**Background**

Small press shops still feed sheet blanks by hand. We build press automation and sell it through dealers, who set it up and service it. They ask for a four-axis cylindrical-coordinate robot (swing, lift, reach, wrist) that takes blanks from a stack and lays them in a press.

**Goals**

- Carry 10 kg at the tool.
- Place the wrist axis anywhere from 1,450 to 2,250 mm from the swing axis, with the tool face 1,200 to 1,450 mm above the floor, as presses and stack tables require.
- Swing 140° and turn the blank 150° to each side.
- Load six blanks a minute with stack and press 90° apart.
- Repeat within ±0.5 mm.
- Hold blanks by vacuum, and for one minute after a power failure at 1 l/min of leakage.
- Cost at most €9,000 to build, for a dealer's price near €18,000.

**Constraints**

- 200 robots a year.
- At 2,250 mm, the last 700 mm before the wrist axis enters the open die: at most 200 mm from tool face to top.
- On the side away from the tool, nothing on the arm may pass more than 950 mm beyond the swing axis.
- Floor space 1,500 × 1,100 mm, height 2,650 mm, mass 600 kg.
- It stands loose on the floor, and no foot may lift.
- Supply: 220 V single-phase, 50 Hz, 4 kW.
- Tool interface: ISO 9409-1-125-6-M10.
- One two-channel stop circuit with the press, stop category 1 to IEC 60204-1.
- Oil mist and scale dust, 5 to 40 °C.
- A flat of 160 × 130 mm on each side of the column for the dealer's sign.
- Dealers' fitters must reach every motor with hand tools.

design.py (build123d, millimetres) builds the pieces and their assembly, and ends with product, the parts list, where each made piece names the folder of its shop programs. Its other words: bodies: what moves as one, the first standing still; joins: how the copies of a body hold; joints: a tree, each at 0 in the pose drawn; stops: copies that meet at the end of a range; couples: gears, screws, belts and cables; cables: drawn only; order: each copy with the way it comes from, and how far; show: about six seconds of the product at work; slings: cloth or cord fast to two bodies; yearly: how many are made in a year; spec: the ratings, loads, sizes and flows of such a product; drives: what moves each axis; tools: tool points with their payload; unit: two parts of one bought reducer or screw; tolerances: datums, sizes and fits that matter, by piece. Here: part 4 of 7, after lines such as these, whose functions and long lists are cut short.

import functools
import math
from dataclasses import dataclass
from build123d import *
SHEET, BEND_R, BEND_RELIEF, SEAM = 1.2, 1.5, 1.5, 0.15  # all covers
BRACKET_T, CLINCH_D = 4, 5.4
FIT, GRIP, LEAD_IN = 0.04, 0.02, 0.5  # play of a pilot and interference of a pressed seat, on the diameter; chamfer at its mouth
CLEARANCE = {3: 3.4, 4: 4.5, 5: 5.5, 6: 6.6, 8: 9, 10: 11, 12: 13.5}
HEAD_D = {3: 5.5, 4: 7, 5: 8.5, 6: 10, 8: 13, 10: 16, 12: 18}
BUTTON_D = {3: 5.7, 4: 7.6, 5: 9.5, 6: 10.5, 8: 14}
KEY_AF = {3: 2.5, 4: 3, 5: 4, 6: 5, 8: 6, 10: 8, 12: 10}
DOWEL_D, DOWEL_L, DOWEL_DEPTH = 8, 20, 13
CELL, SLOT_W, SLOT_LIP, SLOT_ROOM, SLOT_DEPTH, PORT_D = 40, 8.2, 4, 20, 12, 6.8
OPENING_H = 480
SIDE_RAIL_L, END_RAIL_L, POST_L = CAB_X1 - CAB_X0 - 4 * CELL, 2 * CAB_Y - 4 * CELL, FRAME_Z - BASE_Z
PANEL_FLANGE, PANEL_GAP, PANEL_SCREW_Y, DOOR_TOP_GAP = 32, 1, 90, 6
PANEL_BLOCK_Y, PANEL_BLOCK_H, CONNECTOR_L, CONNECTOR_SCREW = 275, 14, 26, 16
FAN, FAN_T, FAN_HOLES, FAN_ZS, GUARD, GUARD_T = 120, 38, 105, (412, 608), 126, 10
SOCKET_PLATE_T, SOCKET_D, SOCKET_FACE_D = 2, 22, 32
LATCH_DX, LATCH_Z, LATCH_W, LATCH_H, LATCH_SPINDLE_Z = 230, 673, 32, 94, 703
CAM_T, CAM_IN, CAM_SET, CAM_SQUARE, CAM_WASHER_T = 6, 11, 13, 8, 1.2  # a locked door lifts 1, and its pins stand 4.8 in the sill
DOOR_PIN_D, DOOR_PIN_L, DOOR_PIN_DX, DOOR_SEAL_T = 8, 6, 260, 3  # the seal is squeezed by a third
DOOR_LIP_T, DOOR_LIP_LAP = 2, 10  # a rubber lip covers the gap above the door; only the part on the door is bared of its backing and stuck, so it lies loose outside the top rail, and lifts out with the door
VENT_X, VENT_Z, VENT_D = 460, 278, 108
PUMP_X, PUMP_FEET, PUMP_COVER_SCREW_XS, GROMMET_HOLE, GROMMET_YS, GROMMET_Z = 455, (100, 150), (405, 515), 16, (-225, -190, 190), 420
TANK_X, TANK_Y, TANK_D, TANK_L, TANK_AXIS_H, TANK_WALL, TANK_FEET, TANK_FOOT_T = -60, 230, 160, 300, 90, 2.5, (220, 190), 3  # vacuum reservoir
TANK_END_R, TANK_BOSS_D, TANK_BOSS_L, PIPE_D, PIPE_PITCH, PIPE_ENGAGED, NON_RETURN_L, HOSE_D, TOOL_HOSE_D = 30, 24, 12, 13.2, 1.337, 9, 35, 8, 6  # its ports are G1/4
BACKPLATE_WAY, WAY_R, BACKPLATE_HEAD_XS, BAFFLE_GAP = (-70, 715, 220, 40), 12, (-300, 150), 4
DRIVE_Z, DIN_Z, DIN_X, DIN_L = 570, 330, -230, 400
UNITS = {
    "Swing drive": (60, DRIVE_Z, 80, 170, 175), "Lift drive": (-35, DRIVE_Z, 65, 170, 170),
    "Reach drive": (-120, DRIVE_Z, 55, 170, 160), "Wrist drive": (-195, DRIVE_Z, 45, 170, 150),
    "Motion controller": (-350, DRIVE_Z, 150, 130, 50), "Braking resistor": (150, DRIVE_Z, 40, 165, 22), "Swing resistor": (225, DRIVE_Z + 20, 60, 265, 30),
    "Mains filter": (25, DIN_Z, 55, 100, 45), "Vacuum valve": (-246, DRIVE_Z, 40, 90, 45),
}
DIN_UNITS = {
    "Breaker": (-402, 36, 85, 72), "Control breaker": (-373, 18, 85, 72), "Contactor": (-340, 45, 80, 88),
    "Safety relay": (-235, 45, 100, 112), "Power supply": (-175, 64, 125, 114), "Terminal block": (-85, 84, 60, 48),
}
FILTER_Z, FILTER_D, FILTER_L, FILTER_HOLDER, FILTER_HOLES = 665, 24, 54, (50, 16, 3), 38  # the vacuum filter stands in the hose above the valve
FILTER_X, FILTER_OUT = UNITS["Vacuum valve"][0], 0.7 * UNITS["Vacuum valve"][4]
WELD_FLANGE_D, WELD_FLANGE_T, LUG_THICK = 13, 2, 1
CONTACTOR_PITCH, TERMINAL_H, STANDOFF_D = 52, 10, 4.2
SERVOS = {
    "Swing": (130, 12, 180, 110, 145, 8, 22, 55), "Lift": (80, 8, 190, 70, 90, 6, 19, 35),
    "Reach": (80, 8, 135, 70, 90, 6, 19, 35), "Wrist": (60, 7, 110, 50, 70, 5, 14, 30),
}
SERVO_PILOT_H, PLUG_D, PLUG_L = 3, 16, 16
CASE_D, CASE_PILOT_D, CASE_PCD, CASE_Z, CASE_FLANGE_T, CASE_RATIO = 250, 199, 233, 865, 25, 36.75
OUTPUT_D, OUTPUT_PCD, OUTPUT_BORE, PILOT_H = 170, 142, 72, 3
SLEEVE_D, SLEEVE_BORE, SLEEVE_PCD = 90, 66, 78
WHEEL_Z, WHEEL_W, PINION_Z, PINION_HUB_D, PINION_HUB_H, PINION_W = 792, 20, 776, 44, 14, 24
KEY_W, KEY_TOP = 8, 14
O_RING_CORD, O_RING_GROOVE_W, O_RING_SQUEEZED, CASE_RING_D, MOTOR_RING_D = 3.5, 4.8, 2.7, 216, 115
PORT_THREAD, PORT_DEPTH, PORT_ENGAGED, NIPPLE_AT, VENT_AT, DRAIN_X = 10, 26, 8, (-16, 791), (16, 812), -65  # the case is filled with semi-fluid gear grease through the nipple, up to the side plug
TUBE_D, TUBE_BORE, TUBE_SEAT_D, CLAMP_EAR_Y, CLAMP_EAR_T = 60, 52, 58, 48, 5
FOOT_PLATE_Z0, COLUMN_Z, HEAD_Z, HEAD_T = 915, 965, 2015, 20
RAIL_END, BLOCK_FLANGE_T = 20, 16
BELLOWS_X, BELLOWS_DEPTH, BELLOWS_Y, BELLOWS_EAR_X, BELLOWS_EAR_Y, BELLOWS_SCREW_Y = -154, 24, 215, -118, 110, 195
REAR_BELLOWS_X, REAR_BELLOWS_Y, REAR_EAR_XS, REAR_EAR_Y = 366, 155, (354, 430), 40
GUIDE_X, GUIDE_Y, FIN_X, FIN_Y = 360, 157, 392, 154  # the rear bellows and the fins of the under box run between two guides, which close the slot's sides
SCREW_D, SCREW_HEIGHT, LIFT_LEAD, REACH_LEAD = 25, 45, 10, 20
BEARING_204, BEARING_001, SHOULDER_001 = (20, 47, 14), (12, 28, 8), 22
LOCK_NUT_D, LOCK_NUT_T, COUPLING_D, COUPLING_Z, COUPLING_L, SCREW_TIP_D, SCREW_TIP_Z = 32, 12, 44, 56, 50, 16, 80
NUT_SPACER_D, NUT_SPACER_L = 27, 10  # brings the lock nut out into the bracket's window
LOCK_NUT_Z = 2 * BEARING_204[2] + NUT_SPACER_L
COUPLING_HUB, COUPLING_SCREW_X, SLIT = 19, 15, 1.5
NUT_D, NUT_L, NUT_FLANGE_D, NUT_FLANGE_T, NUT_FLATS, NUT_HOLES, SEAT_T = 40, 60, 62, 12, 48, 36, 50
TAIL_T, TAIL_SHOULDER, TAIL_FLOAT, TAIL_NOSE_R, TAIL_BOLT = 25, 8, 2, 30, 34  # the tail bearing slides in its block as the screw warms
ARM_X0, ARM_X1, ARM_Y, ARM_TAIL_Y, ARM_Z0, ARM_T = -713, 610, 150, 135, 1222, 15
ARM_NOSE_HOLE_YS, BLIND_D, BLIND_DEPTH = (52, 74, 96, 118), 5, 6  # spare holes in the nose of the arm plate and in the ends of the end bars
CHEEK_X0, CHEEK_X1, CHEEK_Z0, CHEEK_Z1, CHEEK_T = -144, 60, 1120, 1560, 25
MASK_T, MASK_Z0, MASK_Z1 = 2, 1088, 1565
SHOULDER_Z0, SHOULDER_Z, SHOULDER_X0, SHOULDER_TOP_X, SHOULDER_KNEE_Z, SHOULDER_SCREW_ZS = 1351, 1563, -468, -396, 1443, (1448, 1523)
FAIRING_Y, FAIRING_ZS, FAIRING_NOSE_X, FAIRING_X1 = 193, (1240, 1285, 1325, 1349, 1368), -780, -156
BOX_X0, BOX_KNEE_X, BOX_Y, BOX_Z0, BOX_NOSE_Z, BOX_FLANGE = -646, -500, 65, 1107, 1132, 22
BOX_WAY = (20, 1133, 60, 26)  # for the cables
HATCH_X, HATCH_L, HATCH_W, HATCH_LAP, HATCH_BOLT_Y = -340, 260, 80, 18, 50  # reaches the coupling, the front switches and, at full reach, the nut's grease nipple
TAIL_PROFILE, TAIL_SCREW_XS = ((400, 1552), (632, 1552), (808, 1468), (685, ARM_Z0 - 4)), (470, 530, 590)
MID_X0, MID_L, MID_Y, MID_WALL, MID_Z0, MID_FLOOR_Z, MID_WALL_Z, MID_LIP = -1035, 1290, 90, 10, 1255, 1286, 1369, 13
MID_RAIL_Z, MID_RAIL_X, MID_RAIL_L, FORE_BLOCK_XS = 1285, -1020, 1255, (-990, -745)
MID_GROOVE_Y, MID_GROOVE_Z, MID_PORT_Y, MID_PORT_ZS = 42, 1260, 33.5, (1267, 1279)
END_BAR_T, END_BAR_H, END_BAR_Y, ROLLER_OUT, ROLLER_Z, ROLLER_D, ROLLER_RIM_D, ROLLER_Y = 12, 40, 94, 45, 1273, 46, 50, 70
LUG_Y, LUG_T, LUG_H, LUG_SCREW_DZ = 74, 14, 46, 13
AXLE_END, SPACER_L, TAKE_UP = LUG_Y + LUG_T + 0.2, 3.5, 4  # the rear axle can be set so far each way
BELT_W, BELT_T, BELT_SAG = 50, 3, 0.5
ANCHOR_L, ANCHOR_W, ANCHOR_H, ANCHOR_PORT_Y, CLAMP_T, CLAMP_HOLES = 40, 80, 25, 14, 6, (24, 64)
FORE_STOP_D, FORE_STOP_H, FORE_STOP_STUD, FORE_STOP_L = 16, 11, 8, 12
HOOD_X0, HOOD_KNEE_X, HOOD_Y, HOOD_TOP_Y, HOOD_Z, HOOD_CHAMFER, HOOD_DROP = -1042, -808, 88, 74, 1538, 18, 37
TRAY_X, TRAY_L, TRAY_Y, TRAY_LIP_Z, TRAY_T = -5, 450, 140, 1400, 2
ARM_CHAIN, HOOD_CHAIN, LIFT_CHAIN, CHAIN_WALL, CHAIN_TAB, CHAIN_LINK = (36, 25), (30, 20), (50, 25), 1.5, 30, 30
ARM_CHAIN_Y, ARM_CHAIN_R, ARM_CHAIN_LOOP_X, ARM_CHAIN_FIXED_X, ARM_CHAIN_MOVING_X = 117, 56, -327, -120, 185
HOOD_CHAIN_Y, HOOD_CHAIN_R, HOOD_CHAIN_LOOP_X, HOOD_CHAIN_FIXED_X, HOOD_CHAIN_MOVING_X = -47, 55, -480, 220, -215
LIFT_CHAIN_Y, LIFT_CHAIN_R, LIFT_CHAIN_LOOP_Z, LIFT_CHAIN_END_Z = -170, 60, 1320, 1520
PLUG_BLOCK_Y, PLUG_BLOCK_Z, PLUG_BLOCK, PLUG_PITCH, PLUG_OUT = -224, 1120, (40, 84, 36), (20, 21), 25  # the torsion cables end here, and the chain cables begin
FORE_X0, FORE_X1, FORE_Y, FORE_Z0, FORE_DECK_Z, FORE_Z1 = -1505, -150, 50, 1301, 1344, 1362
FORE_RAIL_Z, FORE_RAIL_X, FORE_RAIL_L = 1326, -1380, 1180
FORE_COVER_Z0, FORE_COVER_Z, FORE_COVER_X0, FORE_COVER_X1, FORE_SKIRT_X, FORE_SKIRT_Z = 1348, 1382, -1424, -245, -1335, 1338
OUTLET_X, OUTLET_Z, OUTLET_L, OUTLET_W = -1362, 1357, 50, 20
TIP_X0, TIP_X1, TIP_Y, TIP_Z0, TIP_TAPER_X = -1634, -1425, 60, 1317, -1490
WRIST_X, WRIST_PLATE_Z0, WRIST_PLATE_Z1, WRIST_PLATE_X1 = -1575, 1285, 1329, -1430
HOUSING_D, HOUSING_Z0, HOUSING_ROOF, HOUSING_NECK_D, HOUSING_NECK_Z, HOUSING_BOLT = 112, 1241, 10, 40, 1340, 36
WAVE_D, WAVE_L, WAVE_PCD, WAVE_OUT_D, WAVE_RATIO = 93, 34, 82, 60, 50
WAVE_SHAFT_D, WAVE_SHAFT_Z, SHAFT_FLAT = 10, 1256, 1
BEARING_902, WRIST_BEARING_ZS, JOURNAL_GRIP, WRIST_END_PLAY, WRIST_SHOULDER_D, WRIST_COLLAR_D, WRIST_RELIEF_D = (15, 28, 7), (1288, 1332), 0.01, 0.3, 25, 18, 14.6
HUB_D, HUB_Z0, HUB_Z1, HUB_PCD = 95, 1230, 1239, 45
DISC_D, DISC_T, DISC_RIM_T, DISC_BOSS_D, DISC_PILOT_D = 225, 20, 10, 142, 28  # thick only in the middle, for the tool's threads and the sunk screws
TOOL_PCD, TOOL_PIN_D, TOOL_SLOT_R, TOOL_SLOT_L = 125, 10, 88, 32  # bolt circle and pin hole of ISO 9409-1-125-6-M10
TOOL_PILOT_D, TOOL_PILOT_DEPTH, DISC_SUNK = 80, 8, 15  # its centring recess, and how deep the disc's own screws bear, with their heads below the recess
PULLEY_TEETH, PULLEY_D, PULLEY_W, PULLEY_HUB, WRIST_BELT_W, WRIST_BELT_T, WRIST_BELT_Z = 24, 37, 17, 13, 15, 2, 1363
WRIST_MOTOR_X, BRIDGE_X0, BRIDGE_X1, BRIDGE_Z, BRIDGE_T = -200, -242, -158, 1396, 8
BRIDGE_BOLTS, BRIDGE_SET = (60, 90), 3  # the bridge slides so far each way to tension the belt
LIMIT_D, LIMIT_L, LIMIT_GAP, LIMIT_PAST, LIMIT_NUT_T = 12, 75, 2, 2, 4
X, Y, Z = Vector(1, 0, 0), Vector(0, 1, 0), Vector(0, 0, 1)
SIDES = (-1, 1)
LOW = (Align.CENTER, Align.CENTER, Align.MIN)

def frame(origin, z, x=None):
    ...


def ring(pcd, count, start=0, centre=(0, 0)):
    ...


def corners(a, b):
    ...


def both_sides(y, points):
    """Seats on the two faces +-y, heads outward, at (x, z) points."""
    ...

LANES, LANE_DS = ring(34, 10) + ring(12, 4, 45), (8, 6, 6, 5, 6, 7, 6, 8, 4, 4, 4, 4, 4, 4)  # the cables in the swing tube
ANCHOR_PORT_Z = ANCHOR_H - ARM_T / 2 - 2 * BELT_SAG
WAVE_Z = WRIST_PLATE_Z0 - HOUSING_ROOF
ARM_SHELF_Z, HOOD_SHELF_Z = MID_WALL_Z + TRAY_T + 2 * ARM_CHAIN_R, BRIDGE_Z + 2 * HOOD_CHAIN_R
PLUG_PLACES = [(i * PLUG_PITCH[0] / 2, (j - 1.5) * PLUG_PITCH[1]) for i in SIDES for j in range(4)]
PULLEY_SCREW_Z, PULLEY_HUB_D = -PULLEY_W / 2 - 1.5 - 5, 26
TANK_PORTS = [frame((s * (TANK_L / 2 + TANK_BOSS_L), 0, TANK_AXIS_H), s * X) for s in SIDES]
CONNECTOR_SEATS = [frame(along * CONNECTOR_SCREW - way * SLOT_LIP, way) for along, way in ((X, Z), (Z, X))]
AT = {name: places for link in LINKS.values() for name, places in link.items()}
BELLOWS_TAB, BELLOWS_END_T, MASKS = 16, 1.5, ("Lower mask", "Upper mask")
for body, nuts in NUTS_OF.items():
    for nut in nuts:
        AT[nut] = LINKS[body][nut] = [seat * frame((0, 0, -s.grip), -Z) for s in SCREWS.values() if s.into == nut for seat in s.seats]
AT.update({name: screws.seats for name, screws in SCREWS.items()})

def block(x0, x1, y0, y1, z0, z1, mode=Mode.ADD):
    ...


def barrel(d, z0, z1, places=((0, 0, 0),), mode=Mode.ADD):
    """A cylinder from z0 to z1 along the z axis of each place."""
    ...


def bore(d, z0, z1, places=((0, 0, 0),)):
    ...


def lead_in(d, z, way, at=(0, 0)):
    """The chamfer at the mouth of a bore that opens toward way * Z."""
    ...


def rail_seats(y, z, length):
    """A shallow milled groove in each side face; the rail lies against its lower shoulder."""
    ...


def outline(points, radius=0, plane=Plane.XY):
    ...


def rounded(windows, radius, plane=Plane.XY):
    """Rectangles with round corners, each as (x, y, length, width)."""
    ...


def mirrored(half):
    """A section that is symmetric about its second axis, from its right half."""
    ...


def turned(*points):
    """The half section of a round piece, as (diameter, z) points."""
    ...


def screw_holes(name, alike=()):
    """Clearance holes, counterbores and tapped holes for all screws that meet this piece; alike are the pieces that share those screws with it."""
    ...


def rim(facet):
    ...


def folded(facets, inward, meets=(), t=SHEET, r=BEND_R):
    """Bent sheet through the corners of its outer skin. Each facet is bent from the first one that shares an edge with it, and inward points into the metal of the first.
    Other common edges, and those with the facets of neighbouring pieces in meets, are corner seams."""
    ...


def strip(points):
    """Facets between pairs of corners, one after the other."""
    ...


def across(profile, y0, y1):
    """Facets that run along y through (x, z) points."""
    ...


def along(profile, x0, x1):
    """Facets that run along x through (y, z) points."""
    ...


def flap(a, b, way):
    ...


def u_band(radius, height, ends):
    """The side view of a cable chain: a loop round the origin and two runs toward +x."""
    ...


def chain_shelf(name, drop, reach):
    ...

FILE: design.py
def make_hood_chain_bracket():
    return chain_shelf("Hood chain bracket", HOOD_SHELF_Z - MID_WALL_Z + 36, MID_Y - MID_WALL + HOOD_CHAIN_Y + HOOD_CHAIN[0] / 2)


def make_shoulder_cover():
    y, back, top = ARM_Y + SHEET, -MASK_T - SHEET, SHOULDER_Z - SHOULDER_Z0
    nose, brow = SHOULDER_X0 - CHEEK_X0, SHOULDER_TOP_X - CHEEK_X0
    sides = [[(x, s * y, z) for x, z in ((nose, 0), (nose, SHOULDER_KNEE_Z - SHOULDER_Z0), (brow, top), (back, top), (back, 0))] for s in SIDES]
    ears = [flap((back, s * y, SHOULDER_SCREW_ZS[0] - 18 - SHOULDER_Z0), (back, s * y, SHOULDER_SCREW_ZS[1] + 18 - SHOULDER_Z0), s * Y * 22) for s in SIDES]
    with BuildPart() as part:
        add(folded([*across([(brow, top), (back, top)], -y, y), *sides, *ears], -Z))
        screw_holes("Shoulder cover")
    return part.part


def fairing(name, side):
    sill, chine, band, eaves, top = (z - ARM_Z0 for z in FAIRING_ZS)
    nose, end, wall, out = FAIRING_NOSE_X - ARM_X0, FAIRING_X1 - ARM_X0, side * SHEET, side * (FAIRING_Y - ARM_Y)
    edges = [(0, wall, 0), (0, wall, sill), (nose, out, chine), (nose, out, band), (nose + 12, wall, eaves)]
    foot, lower, middle, upper = strip([((x, y, z), (end, y, z)) for x, y, z in edges])
    with BuildPart() as part:
        add(folded([middle, lower, upper, foot, flap((0, wall, eaves), (SHOULDER_X0 - 1 - ARM_X0, wall, eaves), Z * (top - eaves))], -side * Y))
        screw_holes(name, ["Left fairing", "Right fairing"])
    return part.part


def make_left_fairing():
    return fairing("Left fairing", -1)


def make_right_fairing():
    return fairing("Right fairing", 1)


def make_under_box():
    floor, top = BOX_Z0 - ARM_Z0, -SHEET
    profile = [(BOX_X0, top), (BOX_X0, BOX_NOSE_Z - ARM_Z0), (BOX_KNEE_X, floor), (ARM_X1, floor), (ARM_X1, top)]
    front, chin, bottom, back = across(profile, -BOX_Y, BOX_Y)
    sides = [[(x, s * BOX_Y, z) for x, z in profile] for s in SIDES]
    flanges = [flap((BOX_X0 + 4, s * BOX_Y, top), (ARM_X1 - 4, s * BOX_Y, top), s * Y * BOX_FLANGE) for s in SIDES]
    with BuildPart() as part:
        add(folded([bottom, *sides, chin, front, back, *flanges], Z))
        extrude(rounded([(BOX_WAY[0], BOX_WAY[1] - ARM_Z0, *BOX_WAY[2:])], WAY_R, Plane.XZ.offset(BOX_Y)), -SHEET, mode=Mode.SUBTRACT)
        extrude(rounded([(HATCH_X, 0, HATCH_L, HATCH_W)], WAY_R, Plane.XY.offset(floor)), SHEET, mode=Mode.SUBTRACT)
        screw_holes("Under box")
    return part.part


def make_box_hatch():
    with BuildPart() as part:
        extrude(rounded([(0, 0, HATCH_L + 2 * HATCH_LAP, HATCH_W + 2 * HATCH_LAP)], 8), SHEET)
        screw_holes("Box hatch")
    return part.part


def make_box_fin():
    width, top = FIN_Y - BOX_Y, ARM_Z0 - SHEET - BOX_Z0
    with BuildPart() as part:
        extrude(outline([(0, 1), (width, 1), (width, top), (0, top)], BEND_R + 0.5), SHEET / 2, both=True)
    return part.part


def tail_profile():
    return [(x - ARM_X1, z - ARM_Z0) for x, z in TAIL_PROFILE]


def tail_side(y):
    profile = tail_profile()
    return [(x, y, z) for x, z in (*profile, (profile[0][0], profile[-1][1]))]


def tail_roof(y0, y1):
    profile = tail_profile()
    return across([*profile, (3, profile[-1][1])], y0, y1)


def make_tail_roof():
    y = ARM_TAIL_Y + SHEET
    with BuildPart() as part:
        add(folded(tail_roof(-y, y), -Z, [tail_side(s * y) for s in SIDES]))
        screw_holes("Tail roof")
    return part.part


def make_tail_side():
    with BuildPart() as part:
        add(folded([tail_side(-SHEET / 2)], Y, tail_roof(-SHEET / 2, ARM_TAIL_Y)))
        screw_holes("Tail side")
    return part.part

# ---------------------------------------------------------------- middle stage


def make_middle_stage():
    floor, wall, groove, inner, lip = MID_FLOOR_Z - MID_Z0, MID_WALL_Z - MID_Z0, MID_GROOVE_Z - MID_Z0, MID_Y - MID_WALL, HOOD_Y - SHEET
    web, rib = MID_PORT_Y + 7.5, MID_Y - 18  # the rib takes the threads of the rail
    with BuildPart() as part:
        with BuildSketch(Plane.YZ):
            Polygon(*mirrored([(MID_GROOVE_Y, groove), (MID_GROOVE_Y, 0), (MID_Y, 0), (MID_Y, wall), (lip, wall), (lip, wall + MID_LIP), (inner, wall + MID_LIP), (inner, floor + 4), (rib, floor + 4), (rib, floor)]), align=None)
            add(rounded([(0, (floor + groove) / 2, 2 * (MID_PORT_Y - 7.5), floor - groove - 7), *((s * (inner + web + 4) / 2, (floor - 2.5) / 2, inner - web - 4, floor - 9.5) for s in SIDES)], 3), mode=Mode.SUBTRACT)
        extrude(amount=MID_L, dir=X)
        rail_seats(MID_Y, MID_RAIL_Z - MID_Z0, MID_L)
        bore(FORE_STOP_STUD, -17, 0, [AT["Middle stage"][0].inverse() * at for at in AT["Forearm buffer"]])
        screw_holes("Middle stage")
    return part.part


def make_end_bar():
    with BuildPart() as part:
        block(0, END_BAR_T, -END_BAR_Y, END_BAR_Y, -END_BAR_H / 2, END_BAR_H / 2)
        bore(BLIND_D, -BLIND_DEPTH, 0, both_sides(END_BAR_Y, [(END_BAR_T / 2, s * END_BAR_H / 4) for s in SIDES]))
        screw_holes("End bar")
    return part.part


def make_roller_lug():
    with BuildPart() as part:
        with BuildSketch(Plane.XZ):
            Circle(LUG_H / 2)
            Rectangle(ROLLER_OUT - END_BAR_T, LUG_H, align=(Align.MAX, Align.CENTER))
            Circle(BEARING_001[0] / 2, mode=Mode.SUBTRACT)
        extrude(amount=LUG_T / 2, both=True)
        screw_holes("Roller lug")
    return part.part


def make_take_up_lug():  # a screw through its nose draws the rear axle out and tensions the belt
    way = BEARING_001[0] + FIT
    with BuildPart() as part:
        block(END_BAR_T - ROLLER_OUT, LUG_H / 2, -LUG_T / 2, LUG_T / 2, -LUG_H / 2, LUG_H / 2)
        fillet(part.edges().filter_by(Axis.Y).group_by(Axis.X)[-1], 12)
        with BuildSketch(Plane.XZ):
            SlotCenterToCenter(2 * TAKE_UP, way)
        extrude(amount=LUG_T / 2, both=True, mode=Mode.SUBTRACT)
        screw_holes("Take-up lug")
    return part.part


def make_roller():
    seat, width = BEARING_001[1] - GRIP, BEARING_001[2]
    track, c = BELT_W / 2 + 1, LEAD_IN
    half = [(ROLLER_D, track), (ROLLER_RIM_D, track + 4), (ROLLER_RIM_D, ROLLER_Y), (seat + 2 * c, ROLLER_Y), (seat, ROLLER_Y - c), (seat, ROLLER_Y - width), (SHOULDER_001, ROLLER_Y - width)]
    with BuildPart() as part:
        revolve(turned(*half, *((d, -z) for d, z in reversed(half))), Axis.Z)
    return part.part


def axle(name):
    with BuildPart() as part:
        barrel(BEARING_001[0] - 0.01, -AXLE_END, AXLE_END)
        chamfer(part.edges().filter_by(GeomType.CIRCLE), LEAD_IN)
        screw_holes(name)
    return part.part


def make_roller_axle():
    return axle("Roller axle")


def make_take_up_axle():
    return axle("Take-up axle")


def hood_facets():
    """Top, chamfers and sides of the hood, and top, chamfers and front of its nose."""
    nose, knee, top = HOOD_X0 - MID_X0, HOOD_KNEE_X - MID_X0, HOOD_Z - MID_WALL_Z
    brow, eaves = top - HOOD_DROP, top - HOOD_CHAMFER
    section = [(-HOOD_Y, -HOOD_CHAMFER), (-HOOD_TOP_Y, 0), (HOOD_TOP_Y, 0), (HOOD_Y, -HOOD_CHAMFER)]
    left, flat, right = along([(y, top + z) for y, z in section], knee, MID_L)
    sides = [[(x, s * HOOD_Y, z) for x, z in ((nose, 0.3), (nose, brow - HOOD_CHAMFER), (knee, eaves), (MID_L, eaves), (MID_L, 0.3))] for s in SIDES]
    nose_left, slope, nose_right = strip([((nose, y, brow + z), (knee, y, top + z)) for y, z in section])
    arch, gap = FORE_COVER_Z + 4 - MID_WALL_Z, FORE_Y + 6
    front = [(nose, y, z) for y, z in mirrored([(HOOD_TOP_Y, brow), (HOOD_Y, brow - HOOD_CHAMFER), (HOOD_Y, 0.3), (gap, 0.3), (gap, arch)])]
    return [flat, left, right, *sides], [slope, nose_left, nose_right, front]


def make_hood():
    hood, nose = hood_facets()
    with BuildPart() as part:
        add(folded(hood, -Z, nose))
        screw_holes("Hood")
    return part.part


def make_hood_nose():
    hood, nose = hood_facets()
    with BuildPart() as part:
        add(folded(nose, -Z, hood))
    return part.part


def make_chain_tray():
    edge = TRAY_Y - MID_Y - TRAY_T
    leg, floor, lip = along([(0, -28), (0, TRAY_T), (edge, TRAY_T), (edge, TRAY_LIP_Z - MID_WALL_Z)], -TRAY_L / 2, TRAY_L / 2)
    with BuildPart() as part:
        add(folded([floor, leg, lip], -Z, t=TRAY_T, r=2))
        screw_holes("Chain tray")
    return part.part


# ---------------------------------------------------------------- forearm and wrist


def make_forearm():
    height, deck, inner, boss = FORE_Z1 - FORE_Z0, FORE_DECK_Z - FORE_Z0, FORE_Y - 10, ANCHOR_PORT_Z + 4
    with BuildPart() as part:
        with BuildSketch(Plane.YZ):
            Polygon(*mirrored([(FORE_Y, 0), (FORE_Y, height), (inner, height), (inner, deck)]), align=None)
            add(outline(mirrored([(ANCHOR_PORT_Y - 5, 3), (ANCHOR_PORT_Y - 5, boss), (ANCHOR_PORT_Y + 5, boss), (ANCHOR_PORT_Y + 5, 3), (inner, 3), (inner, deck - 3)]), 2), mode=Mode.SUBTRACT)
        extrude(amount=FORE_X1 - FORE_X0, dir=X)
        rail_seats(FORE_Y, FORE_RAIL_Z - FORE_Z0, FORE_X1 - FORE_X0)
        bore(10, -FORE_Y, FORE_Y, [frame((OUTLET_X + s * 9 - FORE_X0, 0, OUTLET_Z - 4 - FORE_Z0), Y) for s in SIDES])  # ways for the tool cable and the hose
        screw_holes("Forearm")
    return part.part


def make_motor_bridge():
    height, pilot = BRIDGE_Z - FORE_Z1, SERVOS["Wrist"][3]
    with BuildPart() as part:
        block(BRIDGE_X0 - WRIST_MOTOR_X, BRIDGE_X1 - WRIST_MOTOR_X, -FORE_Y - 2, FORE_Y + 2, 0, height)
        block(-FORE_Y, FORE_Y, -SERVOS["Wrist"][0] / 2, SERVOS["Wrist"][0] / 2, 0, height - BRIDGE_T, Mode.SUBTRACT)
        extrude(rounded([(i * (18 + FORE_Y), j * (2 * FORE_Y - 12), 2 * FORE_Y, 2 * FORE_Y) for i, j in corners(2, 2)], 8.5, Plane.XY.offset(BRIDGE_T)), height, mode=Mode.SUBTRACT)
        with BuildSketch(), Locations(*corners(*BRIDGE_BOLTS)):
            SlotCenterToCenter(2 * BRIDGE_SET, CLEARANCE[5])
        extrude(amount=BRIDGE_T, mode=Mode.SUBTRACT)
        bore(pilot, 0, height)
        lead_in(pilot, height, 1)
        screw_holes("Motor bridge")
    return part.part


def make_wrist_plate():
    y, front, step = TIP_Y - SHEET, TIP_X0 + SHEET - WRIST_X, FORE_X0 - WRIST_X
    with BuildPart() as part:
        extrude(rounded([((front + WRIST_PLATE_X1 - WRIST_X) / 2, 0, WRIST_PLATE_X1 - WRIST_X - front, 2 * y)], 3), WRIST_PLATE_Z1 - WRIST_PLATE_Z0)
        block(step, 3 * step, -TIP_Y, TIP_Y, FORE_Z0 - WRIST_PLATE_Z0, WRIST_PLATE_Z1 - WRIST_PLATE_Z0, Mode.SUBTRACT)
        bore(HOUSING_NECK_D, 0, WRIST_PLATE_Z1 - WRIST_PLATE_Z0)
        lead_in(HOUSING_NECK_D, 0, -1)
        bore(TOOL_PIN_D, 0, DOWEL_DEPTH, ring(TOOL_PCD, 1, 30))  # a pin through the disc finds the wrist's zero here
        screw_holes("Wrist plate")
    return part.part


def wrist_shoulders():
    """Heights of the two bearing shoulders in the wrist housing."""
    return WRIST_BEARING_ZS[0] - WRIST_PLATE_Z0 + BEARING_902[2] + WRIST_END_PLAY, WRIST_BEARING_ZS[1] - WRIST_PLATE_Z0


def make_wrist_housing():
    seat, (lower, upper) = BEARING_001[1], wrist_shoulders()
    low, top, neck, c = HOUSING_Z0 - WRIST_PLATE_Z0, HOUSING_NECK_Z - WRIST_PLATE_Z0, HOUSING_NECK_D - FIT, LEAD_IN
    with BuildPart() as part:
        revolve(turned((WAVE_D + 2 * c, low), (HOUSING_D - 2, low), (HOUSING_D, low + 1), (HOUSING_D, 0), (neck, 0), (neck, top - c), (neck - 2 * c, top), (seat + 2 * c, top), (seat, top - c),
                       (seat, upper), (WRIST_SHOULDER_D, upper), (WRIST_SHOULDER_D, lower), (seat, lower), (seat, c - HOUSING_ROOF), (seat + 2 * c, -HOUSING_ROOF), (WAVE_D, -HOUSING_ROOF), (WAVE_D, low + c)), Axis.Z)
        screw_holes("Wrist housing")
    return part.part


def make_wrist_shaft():  # stepped, so that each bearing slides free up to its own journal
    big, d = (bearing[0] + JOURNAL_GRIP for bearing in (BEARING_902, BEARING_001))
    plug, pulley, c = WAVE_SHAFT_D - FIT / 2, BEARING_001[0] - FIT / 2, LEAD_IN
    lower, upper, top = (z - WAVE_SHAFT_Z for z in (*WRIST_BEARING_ZS, WRIST_BELT_Z + PULLEY_W / 2 + 2))
    lower_end, upper_end = lower + BEARING_902[2], upper + BEARING_001[2]
    with BuildPart() as part:
        revolve(turned((0, 0), (plug - 2 * c, 0), (plug, c), (plug, lower - 5), (WRIST_COLLAR_D, lower - 5), (WRIST_COLLAR_D, lower), (big, lower), (big, lower_end), (WRIST_RELIEF_D, lower_end + 2 * c),
                       (WRIST_RELIEF_D, upper), (d, upper), (d, upper_end - c), (pulley, upper_end), (pulley, top - c), (pulley - 2 * c, top), (0, top)), Axis.Z)
        block(WAVE_SHAFT_D / 2 - SHAFT_FLAT, d, -d, d, 0, WAVE_Z - WAVE_SHAFT_Z, Mode.SUBTRACT)
        block(BEARING_001[0] / 2 - SHAFT_FLAT, d, -d, d, HOUSING_NECK_Z + 3 - WAVE_SHAFT_Z, top, Mode.SUBTRACT)
    return part.part


def make_disc_hub():
    top, c = HUB_Z1 - HUB_Z0, LEAD_IN
    with BuildPart() as part:
        revolve(turned((DISC_PILOT_D - FIT - 2 * c, -PILOT_H), (DISC_PILOT_D - FIT, c - PILOT_H), (DISC_PILOT_D - FIT, 0), (HUB_D, 0), (HUB_D, top - 1), (HUB_D - 2, top),
                       (WAVE_OUT_D + 2 * c, top), (WAVE_OUT_D, top - c), (WAVE_OUT_D, top - PILOT_H), (16, top - PILOT_H), (16, -PILOT_H)), Axis.Z)
        screw_holes("Disc hub")
    return part.part


def make_tool_disc():
    with BuildPart() as part:
        with BuildSketch():
            Circle(DISC_D / 2)
            with PolarLocations(TOOL_SLOT_R, 6, 30):  # for the arms of suction cups
                SlotOverall(TOOL_SLOT_L, 9, mode=Mode.SUBTRACT)
        extrude(amount=DISC_RIM_T)
        barrel(DISC_BOSS_D, 0, DISC_T)
        bore(DISC_PILOT_D, 0, DISC_T)
        bore(10, 0, DISC_T, ring(TOOL_PCD, 6))
        bore(TOOL_PIN_D, 0, DISC_T, ring(TOOL_PCD, 1, 30))
        bore(TOOL_PILOT_D, 0, TOOL_PILOT_DEPTH)
        lead_in(TOOL_PILOT_D, 0, -1)
        screw_holes("Tool disc")
    return part.part


def make_forearm_cover():
    y, length, skirt = FORE_Y + SHEET, FORE_COVER_X1 - FORE_COVER_X0, FORE_SKIRT_X - FORE_COVER_X0
    low, hem = FORE_SKIRT_Z - FORE_COVER_Z, FORE_COVER_Z0 - FORE_COVER_Z
    sides = [[(x, s * y, z) for x, z in ((0, 0), (length, 0), (length, hem), (skirt + 14, hem), (skirt, low), (0, low))] for s in SIDES]
    with BuildPart() as part:
        add(folded([*across([(0, 0), (length, 0)], -y, y), *sides], -Z))
        with BuildSketch(Plane.XZ):
            with Locations((OUTLET_X - FORE_COVER_X0, OUTLET_Z - FORE_COVER_Z)):
                SlotOverall(OUTLET_L, OUTLET_W)
        extrude(amount=y, both=True, mode=Mode.SUBTRACT)
        screw_holes("Forearm cover")
    return part.part


def make_tip_cover():
    half = [(TIP_X0 - WRIST_X, TIP_Y, 0), (TIP_TAPER_X - WRIST_X, TIP_Y, 0), (TIP_X1 - WRIST_X, FORE_Y + SHEET + 0.2, 0)]
    top = half + [(x, -y, z) for x, y, z in reversed(half)]
    with BuildPart() as part:
        add(folded([top, *(flap(a, b, Z * (TIP_Z0 - FORE_COVER_Z)) for k, (a, b) in enumerate(rim(top)) if k != 2)], -Z))
        screw_holes("Tip cover")
    return part.part


# ---------------------------------------------------------------- bought pieces, to their catalogue sizes


@functools.cache
def screw_of_size(kind, d, length):
    with BuildPart() as part:
        if kind == "ISO4762":
            height, head = d, HEAD_D[d]
            revolve(turned((0, -length), (d, -length), (d, 0), (head, 0), (head, 0.9 * d), (0.9 * head, d), (0, d)), Axis.Z)
        else:
            height, head = 0.55 * d, BUTTON_D[d]
            revolve(turned((0, -length), (d, -length), (d, 0), (head, 0), (head, 0.08 * d), (0.85 * head, 0.3 * d), (0.8 * d, height), (0, height)), Axis.Z)
        with BuildSketch(Plane.XY.offset(height)):
            RegularPolygon((KEY_AF[d] if kind == "ISO4762" else 0.6 * d) / 2, 6, major_radius=False)
        extrude(amount=-0.55 * height, mode=Mode.SUBTRACT)
    return part.part


def make_ring(inside, outside, height):
    """Washers, spacers, seals, buffers and the rings of bearings."""
    with BuildPart() as part:
        barrel(outside, 0, height)
        bore(inside, 0, height)
    return part.part


def make_inner_ring(bearing):
    inside, outside, width = bearing
    return make_ring(inside, inside + 0.32 * (outside - inside), width)


def make_outer_ring(bearing):
    inside, outside, width = bearing
    return make_ring(inside + 0.32 * (outside - inside) + 0.6, outside, width)


def make_pin(d, z0, z1):
    with BuildPart() as part:
        barrel(d, z0, z1)
        chamfer(part.edges().filter_by(GeomType.CIRCLE), d / 10)
    return part.part


def make_nut(d, flats, height):
    with BuildPart() as part:
        with BuildSketch():
            RegularPolygon(flats / 2, 6, major_radius=False)
            Circle(d / 2, mode=Mode.SUBTRACT)
        extrude(amount=height)
    return part.part


def make_weld_stud(d, length):
    with BuildPart() as part:
        revolve(turned((0, -WELD_FLANGE_T), (WELD_FLANGE_D, -WELD_FLANGE_T), (WELD_FLANGE_D, 0), (d, 0), (d, length - 0.8), (d - 1.6, length), (0, length)), Axis.Z)
    return part.part


def make_door_seal():
    with BuildPart() as part:
        Box(OPENING_H - DOOR_TOP_GAP - 10, 10, DOOR_SEAL_T, align=LOW)
    return part.part


def make_door_lip():
    x = SIDE_RAIL_L / 2 - 2 * PANEL_GAP
    with BuildPart() as part:
        block(-x, x, -DOOR_LIP_T, 0, -DOOR_LIP_LAP, DOOR_TOP_GAP + DOOR_LIP_LAP)
    return part.part


def make_clinch_nut():
    with BuildPart() as part:
        revolve(turned((4, -0.9), (CLINCH_D, -0.9), (CLINCH_D, 0), (7.9, 0), (7.9, 2), (4, 2)), Axis.Z)
    return part.part


def make_stop_screw(length):
    with BuildPart() as part:
        barrel(FORE_STOP_D, 0, FORE_STOP_H)
        barrel(FORE_STOP_STUD, -length, 0)
    return part.part


def make_o_ring(inside):
    with BuildPart() as part:
        Torus((inside + O_RING_CORD) / 2, O_RING_CORD / 2)
    return part.part


def make_grease_plug():
    with BuildPart() as part:
        barrel(PORT_THREAD, -PORT_ENGAGED, 0)
        barrel(14, 0, 3)
        with BuildSketch(Plane.XY.offset(3)):
            RegularPolygon(2.5, 6, major_radius=False)
        extrude(amount=-5, mode=Mode.SUBTRACT)
    return part.part


def nipple_tip(at):
    barrel(4.5, 0, 5, [at])
    barrel(6.5, 5, 9, [at])


def make_grease_nipple():
    with BuildPart() as part:
        barrel(PORT_THREAD, -PORT_ENGAGED, 0)
        with BuildSketch():
            RegularPolygon(6.5, 6, major_radius=False)
        extrude(amount=3)
        nipple_tip(Pos(0, 0, 3))
    return part.part


def make_slot_strip(length):
    points = [(-v, u) for u, v in mirrored([(4.1, 0), (4.1, SLOT_LIP), (4.5, SLOT_LIP), (3.9, SLOT_LIP + 1.6), (3.4, SLOT_LIP + 1.6), (3.4, 0.8)])]
    with BuildPart() as part:
        extrude(outline(points), length / 2, both=True)
    return part.part


def slot_nut_section(plane):
    return outline(mirrored([(9.7, SLOT_LIP), (9.7, 6.8), (5.5, 11)]), plane=plane)


def make_slot_nut():
    with BuildPart() as part:
        extrude(slot_nut_section(Plane.YZ), 11, both=True)
        bore(8, SLOT_LIP, 11)
    return part.part


def make_connector():  # one leg lies in the slot of a rail, the other in that of a post
    with BuildPart() as part:
        block(-11, CONNECTOR_L, -3.9, 3.9, -11, -1)
        block(-11, -1, -3.9, 3.9, -11, CONNECTOR_L)
        for way, across_leg in ((X, -Y), (Z, Y)):
            extrude(slot_nut_section(Plane(way * 2, x_dir=across_leg, z_dir=way)), CONNECTOR_L - 2, dir=way)
        bore(6, -8, SLOT_LIP, CONNECTOR_SEATS)
    return part.part


def make_panel_block():
    with BuildPart() as part:
        block(-10, CELL / 2 - SHEET, -12, 12, 0, PANEL_BLOCK_H)
        screw_holes("Panel block")
    return part.part


def make_socket():
    with BuildPart() as part:
        revolve(turned((0, -20), (SOCKET_D, -20), (SOCKET_D, 0), (SOCKET_FACE_D, 0), (SOCKET_FACE_D, 3), (26, 3), (26, 15), (21, 15), (21, 5), (0, 5)), Axis.Z)
        barrel(2.5, 5, 13, ring(11, 5))
        block(-1, 1, 9, 11, 5, 15)  # the key that clocks the plug
    return part.part


def make_fan():
    with BuildPart() as part:
        extrude(rounded([(0, 0, FAN, FAN)], 6), FAN_T)
        bore(FAN - 6, 0, FAN_T)
        barrel(48, 2, FAN_T)
        with Locations((0, 0, FAN_T - 2)), PolarLocations(0, 2, 45, 180):
            Box(FAN, 5, 4)
        with Locations((0, 0, FAN_T / 2 - 2)), PolarLocations(38, 7):
            Box(32, 32, 1.5, rotation=(40, 0, 0))
        screw_holes("Fan")
    return part.part


def grille(size, count, bar):
    """Rings on four crossed spokes."""
    with BuildSketch() as sketch:
        for k in range(count, 0, -1):
            Circle(size / 2 * k / count)
            Circle(size / 2 * k / count - bar, mode=Mode.SUBTRACT)
        with PolarLocations(0, 2, 45, 180):
            Rectangle(FAN_HOLES * math.sqrt(2), bar)
    return sketch.sketch


def make_fan_guard():
    with BuildPart() as part:
        extrude(rounded([(0, 0, GUARD, GUARD)], 5), GUARD_T)
        bore(FAN - 6, 1, GUARD_T)
        extrude(Plane.XY.offset(GUARD_T - 3) * grille(FAN - 20, 6, 3), 3)
        bore(9, GUARD_T - 4, GUARD_T, corners(FAN_HOLES, FAN_HOLES))
        bore(FAN - 10, 0, 1)
        screw_holes("Fan guard")
    return part.part


def make_vent_guard():
    with BuildPart() as part:
        extrude(grille(VENT_D + 6, 7, 2), 2)
        barrel(10, 0, 2, corners(FAN_HOLES, FAN_HOLES))
        screw_holes("Vent guard")
    return part.part


def make_grommet():
    with BuildPart() as part:
        revolve(turned((11, -3), (GROMMET_HOLE, -3), (GROMMET_HOLE + 1.6, -SHEET), (GROMMET_HOLE, -SHEET), (GROMMET_HOLE, 0), (GROMMET_HOLE + 4, 0), (GROMMET_HOLE + 4, 2), (11, 2)), Axis.Z)
    return part.part


def make_edge_grommet(way, t):
    _, _, length, width = way
    with BuildPart() as part:
        extrude(rounded([(0, 0, length + 6, width + 6)], WAY_R + 3), 1.5)
        extrude(rounded([(0, 0, length, width)], WAY_R), -t)
        extrude(rounded([(0, 0, length + 1.4, width + 1.4)], WAY_R + 0.7, Plane.XY.offset(-t)), -1)
        extrude(rounded([(0, 0, length - 4, width - 4)], WAY_R - 2), 5, both=True, mode=Mode.SUBTRACT)
    return part.part


def make_earth_lug():
    with BuildPart() as part:
        barrel(10, 0, 1)
        block(-14, 0, -2.5, 2.5, 0, 1)
        block(-18, -10, -2.5, 2.5, 0, 5)
        bore(5.3, 0, 1)
    return part.part


def make_cable_clamp():
    with BuildPart() as part:
        extrude(rounded([(0, 0, 16, 2 * CLAMP_EAR_Y + 14)], 5), CLAMP_EAR_T)
        barrel(TUBE_D + 16, 0, 12)
        bore(TUBE_BORE - 4, CLAMP_EAR_T, 12)
        for lane, d in zip(LANES, LANE_DS):
            bore(d + 0.4, 0, CLAMP_EAR_T, [lane])
        screw_holes("Upper cable clamp")
    return part.part


def make_plug_block():
    depth, width, height = PLUG_BLOCK
    with BuildPart() as part:
        Box(depth, width, height)
        block(-depth / 2, 3 - depth / 2, 0, LIFT_CHAIN_Y + 10 - PLUG_BLOCK_Y, -CHAIN_TAB / 2, CHAIN_TAB / 2)
        barrel(PLUG_D, -height / 2 - PLUG_OUT, height / 2 + PLUG_OUT, PLUG_PLACES)
        screw_holes("Plug block")
    return part.part


def make_door_latch():
    spindle = (0, LATCH_SPINDLE_Z - LATCH_Z)
    with BuildPart() as part:
        extrude(rounded([(0, 0, LATCH_W, LATCH_H)], 5), 3)
        extrude(rounded([(0, 0, LATCH_W - 6, LATCH_H - 6)], 3), -13)
        extrude(rounded([(0, 10, LATCH_W - 10, 62)], 3, Plane.XY.offset(3)), 2)
        barrel(16, 3, 5, [(0, -33)])
        barrel(14, (CAM_T - CELL) / 2, -13, [spindle])
        with Locations((*spindle, 0.5 - (CELL + CAM_T) / 2)):
            Box(CAM_SQUARE, CAM_SQUARE, CAM_T, align=LOW)
        screw_holes("Door latch")
    return part.part


def make_vacuum_pump():
    with BuildPart() as part:
        Box(PUMP_FEET[0] + 24, PUMP_FEET[1] + 24, 6, align=LOW)
        barrel(84, -90, 90, [frame((0, 0, 70), Y)])
        for s in SIDES:
            block(-52, 52, s * 86, s * 130, 6, 165)
            block(-40, 40, s * 50, s * 87, 6, 50)
        block(-40, 40, -130, 130, 150, 182)
        screw_holes("Vacuum pump")
    return part.part


def make_vacuum_reservoir():
    def vessel(wall):
        with BuildPart(mode=Mode.PRIVATE) as drum:
            barrel(TANK_D - 2 * wall, wall - TANK_L / 2, TANK_L / 2 - wall, [frame((0, 0, TANK_AXIS_H), X)])
            fillet(drum.edges().filter_by(GeomType.CIRCLE), TANK_END_R - wall)
        return drum.part

    with BuildPart() as part:
        add(vessel(0))
        with Locations(*[(s * TANK_FEET[0] / 2, 0, 0) for s in SIDES]):
            Box(24, TANK_FEET[1] + 20, TANK_FOOT_T, align=LOW)
            Box(TANK_FOOT_T, 100, TANK_AXIS_H / 2, align=LOW)
        barrel(TANK_BOSS_D, -TANK_BOSS_L, 0, TANK_PORTS)
        add(vessel(TANK_WALL), mode=Mode.SUBTRACT)
        bore(HOSE_D, -2 * TANK_BOSS_L, 0, TANK_PORTS[:1])
        bore(PIPE_D, -2 * TANK_BOSS_L, 0, TANK_PORTS[1:])
        screw_holes("Vacuum reservoir")
    return part.part


def make_non_return_valve():
    with BuildPart() as part:
        with BuildSketch():
            RegularPolygon(17 / 2, 6, major_radius=False)
        extrude(amount=NON_RETURN_L - 10)
        barrel(PIPE_D, -PIPE_ENGAGED, 0)
        barrel(HOSE_D + 6, 0, NON_RETURN_L)
        bore(HOSE_D - 2, -PIPE_ENGAGED, NON_RETURN_L)
    return part.part


def make_vacuum_filter():  # keeps the blanks' oil and grit out of the valves and the pump
    with BuildPart() as part:
        Box(*FILTER_HOLDER, align=LOW)
        Box(FILTER_D / 2, FILTER_HOLDER[1], FILTER_OUT, align=LOW)
        barrel(FILTER_D, -FILTER_L / 2, FILTER_L / 2, [frame((0, 0, FILTER_OUT), Y)])
        bore(TOOL_HOSE_D, -FILTER_L / 2, FILTER_L / 2, [frame((0, 0, FILTER_OUT), Y)])
        screw_holes("Vacuum filter")
    return part.part


def make_unit(name):
    """Drives and other boxed units, with a fixing ear at each end and terminals on the front."""
    _, _, width, height, depth = UNITS[name]
    with BuildPart() as part:
        Box(width, height, depth, align=LOW)
        Box(min(width, 30), height + 28, 3, align=LOW)
        with Locations(*[(0, s * height / 4, depth) for s in SIDES]):
            Box(0.6 * width, height / 3, TERMINAL_H, align=LOW)
        screw_holes(name, UNITS)
    return part.part


def make_din_rail():  # EN 60715, 35 x 7.5
    with BuildPart() as part:
        extrude(outline(mirrored([(13.5, 0), (13.5, 6.5), (17.5, 6.5), (17.5, 7.5), (12.5, 7.5), (12.5, 1)]), plane=Plane.YZ), DIN_L / 2, both=True)
        screw_holes("DIN rail")
    return part.part


def make_din_unit(name):
    _, width, height, depth = DIN_UNITS[name]
    with BuildPart() as part:
        Box(width, height, 0.7 * depth, align=LOW)
        Box(width, 0.55 * height, depth, align=LOW)
        for s in SIDES:
            extrude(outline([(s * y, z) for y, z in ((17.5, 0), (22, 0), (22, -3), (16, -3), (16, -1), (17.5, -1))], plane=Plane.YZ), width / 2, both=True)
    return part.part


def rotor_profile(axis, play):
    flange, _, length, _, _, _, shaft, out = SERVOS[axis]
    drum, back = 0.55 * flange + 10 * play, 32 - length
    return turned((0, out), (shaft + play, out), (shaft + play, play - 20), (drum, play - 20), (drum, back + 14 - play), (shaft + play, back + 14 - play), (shaft + play, back - play), (0, back - play))


def plug_zs(axis):
    """Where the power plug and the encoder plug stand on a motor."""
    return 45 - SERVOS[axis][2], 14 - SERVOS[axis][2]


def make_motor(axis):
    flange, thick, length, pilot, pcd, screw, _, _ = SERVOS[axis]
    notch = pcd / math.sqrt(8) - HEAD_D[screw] / 2 - 1.5
    with BuildPart() as part:
        extrude(rounded([(0, 0, flange, flange)], 4), 28 - length)
        for i, j in corners(2, 2):
            block(i * notch, i * flange, j * notch, j * flange, -thick, -length, Mode.SUBTRACT)
        barrel(2 * notch * math.sqrt(2), -length, 28 - length)
        barrel(pilot - FIT / 2, 0, SERVO_PILOT_H)
        barrel(PLUG_D, 0, flange / 2 + PLUG_L, [frame((0, 0, z), -X) for z in plug_zs(axis)])
        revolve(rotor_profile(axis, 0.1), Axis.Z, mode=Mode.SUBTRACT)
        screw_holes(f"{axis} motor")
    return part.part


def make_rotor(axis):
    shaft, out = SERVOS[axis][6:]
    with BuildPart() as part:
        revolve(rotor_profile(axis, 0), Axis.Z)
        if axis == "Swing":
            block(0, KEY_TOP, -KEY_W / 2, KEY_W / 2, 10, out - 4)
        if axis == "Wrist":
            block(shaft / 2 - SHAFT_FLAT, shaft, -shaft, shaft, 6, out, Mode.SUBTRACT)
    return part.part


def make_swing_reducer_case():
    pilot = CASE_PILOT_D - FIT
    with BuildPart() as part:
        revolve(turned((OUTPUT_D + 0.06, -22), (pilot, -22), (pilot, 0), (CASE_D, 0), (CASE_D, CASE_FLANGE_T), (pilot, CASE_FLANGE_T), (pilot, 40), (OUTPUT_D + 0.06, 40),
                       (OUTPUT_D + 0.06, 35.05), (186.1, 35.05), (186.1, -17.05), (OUTPUT_D + 0.06, -17.05)), Axis.Z)
        screw_holes("Swing reducer case")
    return part.part


def make_swing_reducer_output():
    top, d = FOOT_PLATE_Z0 + PILOT_H - CASE_Z, OUTPUT_D - FIT
    with BuildPart() as part:
        revolve(turned((SLEEVE_D + 0.06, -22), (d, -22), (d, -17), (186, -17), (186, 35), (d, 35), (d, top), (OUTPUT_BORE, top), (OUTPUT_BORE, 15.1), (SLEEVE_D + 0.06, 15.1),
                       (SLEEVE_D + 0.06, 5.05), (100.1, 5.05), (100.1, -5.05), (SLEEVE_D + 0.06, -5.05)), Axis.Z)
        screw_holes("Swing reducer output")
    return part.part


def make_swing_reducer_input():
    low, d = WHEEL_Z + WHEEL_W - PILOT_H - CASE_Z, SLEEVE_D - FIT
    with BuildPart() as part:
        revolve(turned((SLEEVE_BORE, low), (d, low), (d, -5), (100, -5), (100, 5), (d, 5), (d, 15), (SLEEVE_BORE, 15)), Axis.Z)
        screw_holes("Swing reducer input")
    return part.part


def rail_section(size, play):
    width, height = size[0] / 2 + play, size[1] + play
    return mirrored([(width, 0), (width, 0.35 * height), (width - 2.5, 0.5 * height), (width - 2.5, 0.65 * height), (width, 0.8 * height), (width, height)])


def make_rail(name, size, length):
    with BuildPart() as part:
        extrude(outline(rail_section(size, 0), plane=Plane.YZ), length, dir=X)
        screw_holes(name)
    return part.part


def make_guide_block(name, rail, size):
    width, length, top, _, _ = size
    skirt, body = 0.26 * rail[1], min(width, 58)
    with BuildPart() as part:
        block(-length / 2, length / 2, 1 - body / 2, body / 2 - 1, skirt, top - 1)
        block(-0.36 * length, 0.36 * length, -body / 2, body / 2, skirt, top)
        block(-0.36 * length, 0.36 * length, -width / 2, width / 2, top - BLOCK_FLANGE_T, top)
        extrude(outline([(y, z) for y, z in rail_section(rail, 0.04)], plane=Plane.YZ), length, both=True, mode=Mode.SUBTRACT)
        screw_holes(name)
    return part.part


def make_ball_screw(span):
    journal, _, width = BEARING_204
    tail, neck, tight = -span - TAIL_SHOULDER, LOCK_NUT_Z + LOCK_NUT_T + 4, journal + 0.01
    with BuildPart() as part:
        revolve(turned((0, tail - width - 2), (tight, tail - width - 2), (tight, tail), (SCREW_D, tail), (SCREW_D, 0), (journal, 0), (journal, neck), (SCREW_TIP_D, neck), (SCREW_TIP_D, SCREW_TIP_Z), (0, SCREW_TIP_Z)), Axis.Z)
    return part.part


def make_ball_nut():
    with BuildPart() as part:
        barrel(NUT_FLANGE_D, -NUT_FLANGE_T, 0)
        Box(NUT_FLANGE_D, NUT_FLATS, 2 * NUT_L, mode=Mode.INTERSECT)
        barrel(NUT_D - FIT, 0, NUT_L)
        nipple_tip(frame((0, -NUT_FLATS / 2, -NUT_FLANGE_T / 2), -Y))
        bore(SCREW_D + 0.1, -NUT_FLANGE_T, NUT_L)
        screw_holes("Lift ball nut")
    return part.part


def make_lock_nut():
    with BuildPart() as part:
        revolve(turned((BEARING_204[0], 0), (NUT_SPACER_D, 0), (LOCK_NUT_D, 2), (LOCK_NUT_D, LOCK_NUT_T), (BEARING_204[0], LOCK_NUT_T)), Axis.Z)
        with Locations((0, 0, LOCK_NUT_T / 2)), PolarLocations(LOCK_NUT_D / 2, 4):  # for a hook spanner or its socket
            Box(4, 4, LOCK_NUT_T, mode=Mode.SUBTRACT)
    return part.part


def make_coupling():
    with BuildPart() as part:
        barrel(COUPLING_D - 8, 0, COUPLING_L)
        for z in (0, COUPLING_L - COUPLING_HUB):
            barrel(COUPLING_D, z, z + COUPLING_HUB)
            block(0, COUPLING_D, -SLIT / 2, SLIT / 2, z, z + COUPLING_HUB, Mode.SUBTRACT)
        bore(SCREW_TIP_D, 0, COUPLING_L)
        bore(SERVOS["Lift"][6], COUPLING_L / 2 + 1, COUPLING_L)
        screw_holes("Lift coupling")
    return part.part


def make_limit_switch(length):
    with BuildPart() as part:
        barrel(LIMIT_D - 2, 0, 4)
        barrel(LIMIT_D, 4, length - 4)
        barrel(LIMIT_D - 2, length - 4, length)
    return part.part

def make_chain(name, size, radius, ends, tabs):
    """A cable chain; ends are the lengths of its two runs from the loop, tabs the sides on which their end brackets lie."""
    width, height = size
    inside = width - 2 * CHAIN_WALL
    with BuildPart() as part:
        extrude(u_band(radius, height, ends), width / 2, both=True)
        extrude(u_band(radius, height - 2 * CHAIN_WALL, [end + 1 for end in ends]), inside / 2, both=True, mode=Mode.SUBTRACT)
        links = [Pos(x, s * radius, 0) for s, end in zip(SIDES, ends) for x in range(CHAIN_LINK // 2, int(end) - CHAIN_TAB - 10, CHAIN_LINK)]
        links += [Rot(0, 0, a) * Pos(0, radius, 0) for a in range(15, 180, 30)]
        with Locations(*links):
            Box(CHAIN_LINK / 3, height + 2, inside, mode=Mode.SUBTRACT)
        for s, end, tab in zip(SIDES, ends, tabs):
            block(end - CHAIN_TAB, end, s * radius, s * radius - tab * height, -inside / 2, inside / 2, Mode.SUBTRACT)
        screw_holes(name)
    return part.part


def make_lift_chain():
    return make_chain("Lift chain", LIFT_CHAIN, LIFT_CHAIN_R, [LIFT_CHAIN_END_Z + CHAIN_TAB - LIFT_CHAIN_LOOP_Z] * 2, SIDES)


def make_arm_chain():
    return make_chain("Arm chain", ARM_CHAIN, ARM_CHAIN_R, [x + CHAIN_TAB - ARM_CHAIN_LOOP_X for x in (ARM_CHAIN_MOVING_X, ARM_CHAIN_FIXED_X)], (-1, -1))


def make_hood_chain():
    return make_chain("Hood chain", HOOD_CHAIN, HOOD_CHAIN_R, [x + CHAIN_TAB - HOOD_CHAIN_LOOP_X for x in (HOOD_CHAIN_MOVING_X, HOOD_CHAIN_FIXED_X)], (-1, -1))


def pleated(height, pleats, half_width):
    """Folded cloth between two end strips."""
    step = (height - 2 * BELLOWS_END_T) / (2 * pleats)
    cloth = 0.8 * math.hypot(BELLOWS_DEPTH, step) / step
    zigzag = [((BELLOWS_DEPTH - cloth) * (1 - k % 2), BELLOWS_END_T + k * step) for k in range(2 * pleats + 1)]
    extrude(outline(zigzag + [(x + cloth, z) for x, z in reversed(zigzag)], plane=Plane.XZ), half_width, both=True)
    for z in (0, height - BELLOWS_END_T):
        block(0, BELLOWS_DEPTH + 1, -half_width, half_width, z, z + BELLOWS_END_T)


def make_bellows(name, height, pleats):
    tab = CHEEK_X0 - MASK_T - BELLOWS_X
    with BuildPart() as part:
        pleated(height, pleats, BELLOWS_Y)
        for s in SIDES:
            block(BELLOWS_DEPTH, BELLOWS_EAR_X - BELLOWS_X + 8, s * BELLOWS_EAR_Y - 12, s * BELLOWS_EAR_Y + 12, 0, BELLOWS_END_T)
            block(tab - BELLOWS_END_T, tab, s * BELLOWS_SCREW_Y - 15, s * BELLOWS_SCREW_Y + 15, height, height + BELLOWS_TAB)
        screw_holes(name, ["Upper bellows", "Lower bellows"])
    return part.part


def make_rear_bellows(name, height, pleats):
    with BuildPart() as part:
        pleated(height, pleats, REAR_BELLOWS_Y)
        for x, way, z in zip(REAR_EAR_XS, SIDES, (0, height - BELLOWS_END_T)):
            block(1, x + way * 8 - REAR_BELLOWS_X, -REAR_EAR_Y - 12, REAR_EAR_Y + 12, z, z + BELLOWS_END_T)
        screw_holes(name)
    return part.part


def make_belt(centres, d, thick, width):
    with BuildPart() as part:
        with BuildSketch():
            SlotCenterToCenter(centres, d + 2 * thick)
            SlotCenterToCenter(centres, d, mode=Mode.SUBTRACT)
        extrude(amount=width / 2, both=True)
    return part.part


def make_belt_clamp(name, length):
    with BuildPart() as part:
        Box(length, ANCHOR_W - 2, CLAMP_T + BELT_T, align=LOW)
        block(-length, length, -BELT_W / 2 - 1, BELT_W / 2 + 1, CLAMP_T, CLAMP_T + BELT_T, Mode.SUBTRACT)
        screw_holes(name)
    return part.part


def make_pulley(shaft):
    edge = PULLEY_W / 2
    with BuildPart() as part:
        with BuildSketch():
            Circle(PULLEY_D / 2)
            with PolarLocations(PULLEY_D / 2 - 0.6, PULLEY_TEETH):
                Circle(1.5, mode=Mode.SUBTRACT)
        extrude(amount=edge, both=True)
        for s in SIDES:
            barrel(PULLEY_D + 5, s * edge, s * (edge + 1.5))
        barrel(PULLEY_HUB_D, -edge, 1.5 - edge - PULLEY_HUB)
        barrel(shaft + 4, -edge, -edge - 1.5 - PULLEY_HUB)
        bore(shaft, -2 * PULLEY_W, PULLEY_W)
        bore(5, 0, PULLEY_HUB_D, [frame((0, 0, PULLEY_SCREW_Z), X)])
    return part.part


def make_wrist_reducer_case():
    d, out = WAVE_D - FIT, WAVE_OUT_D + 0.06
    with BuildPart() as part:
        revolve(turned((out, -WAVE_L), (d, -WAVE_L), (d, 0), (45.1, 0), (45.1, -7.95), (52.1, -7.95), (52.1, -12.05), (45.1, -12.05), (45.1, -20.9), (out, -20.9),
                       (out, -22.95), (70.1, -22.95), (70.1, -32.05), (out, -32.05)), Axis.Z)
        screw_holes("Wrist reducer case")
    return part.part
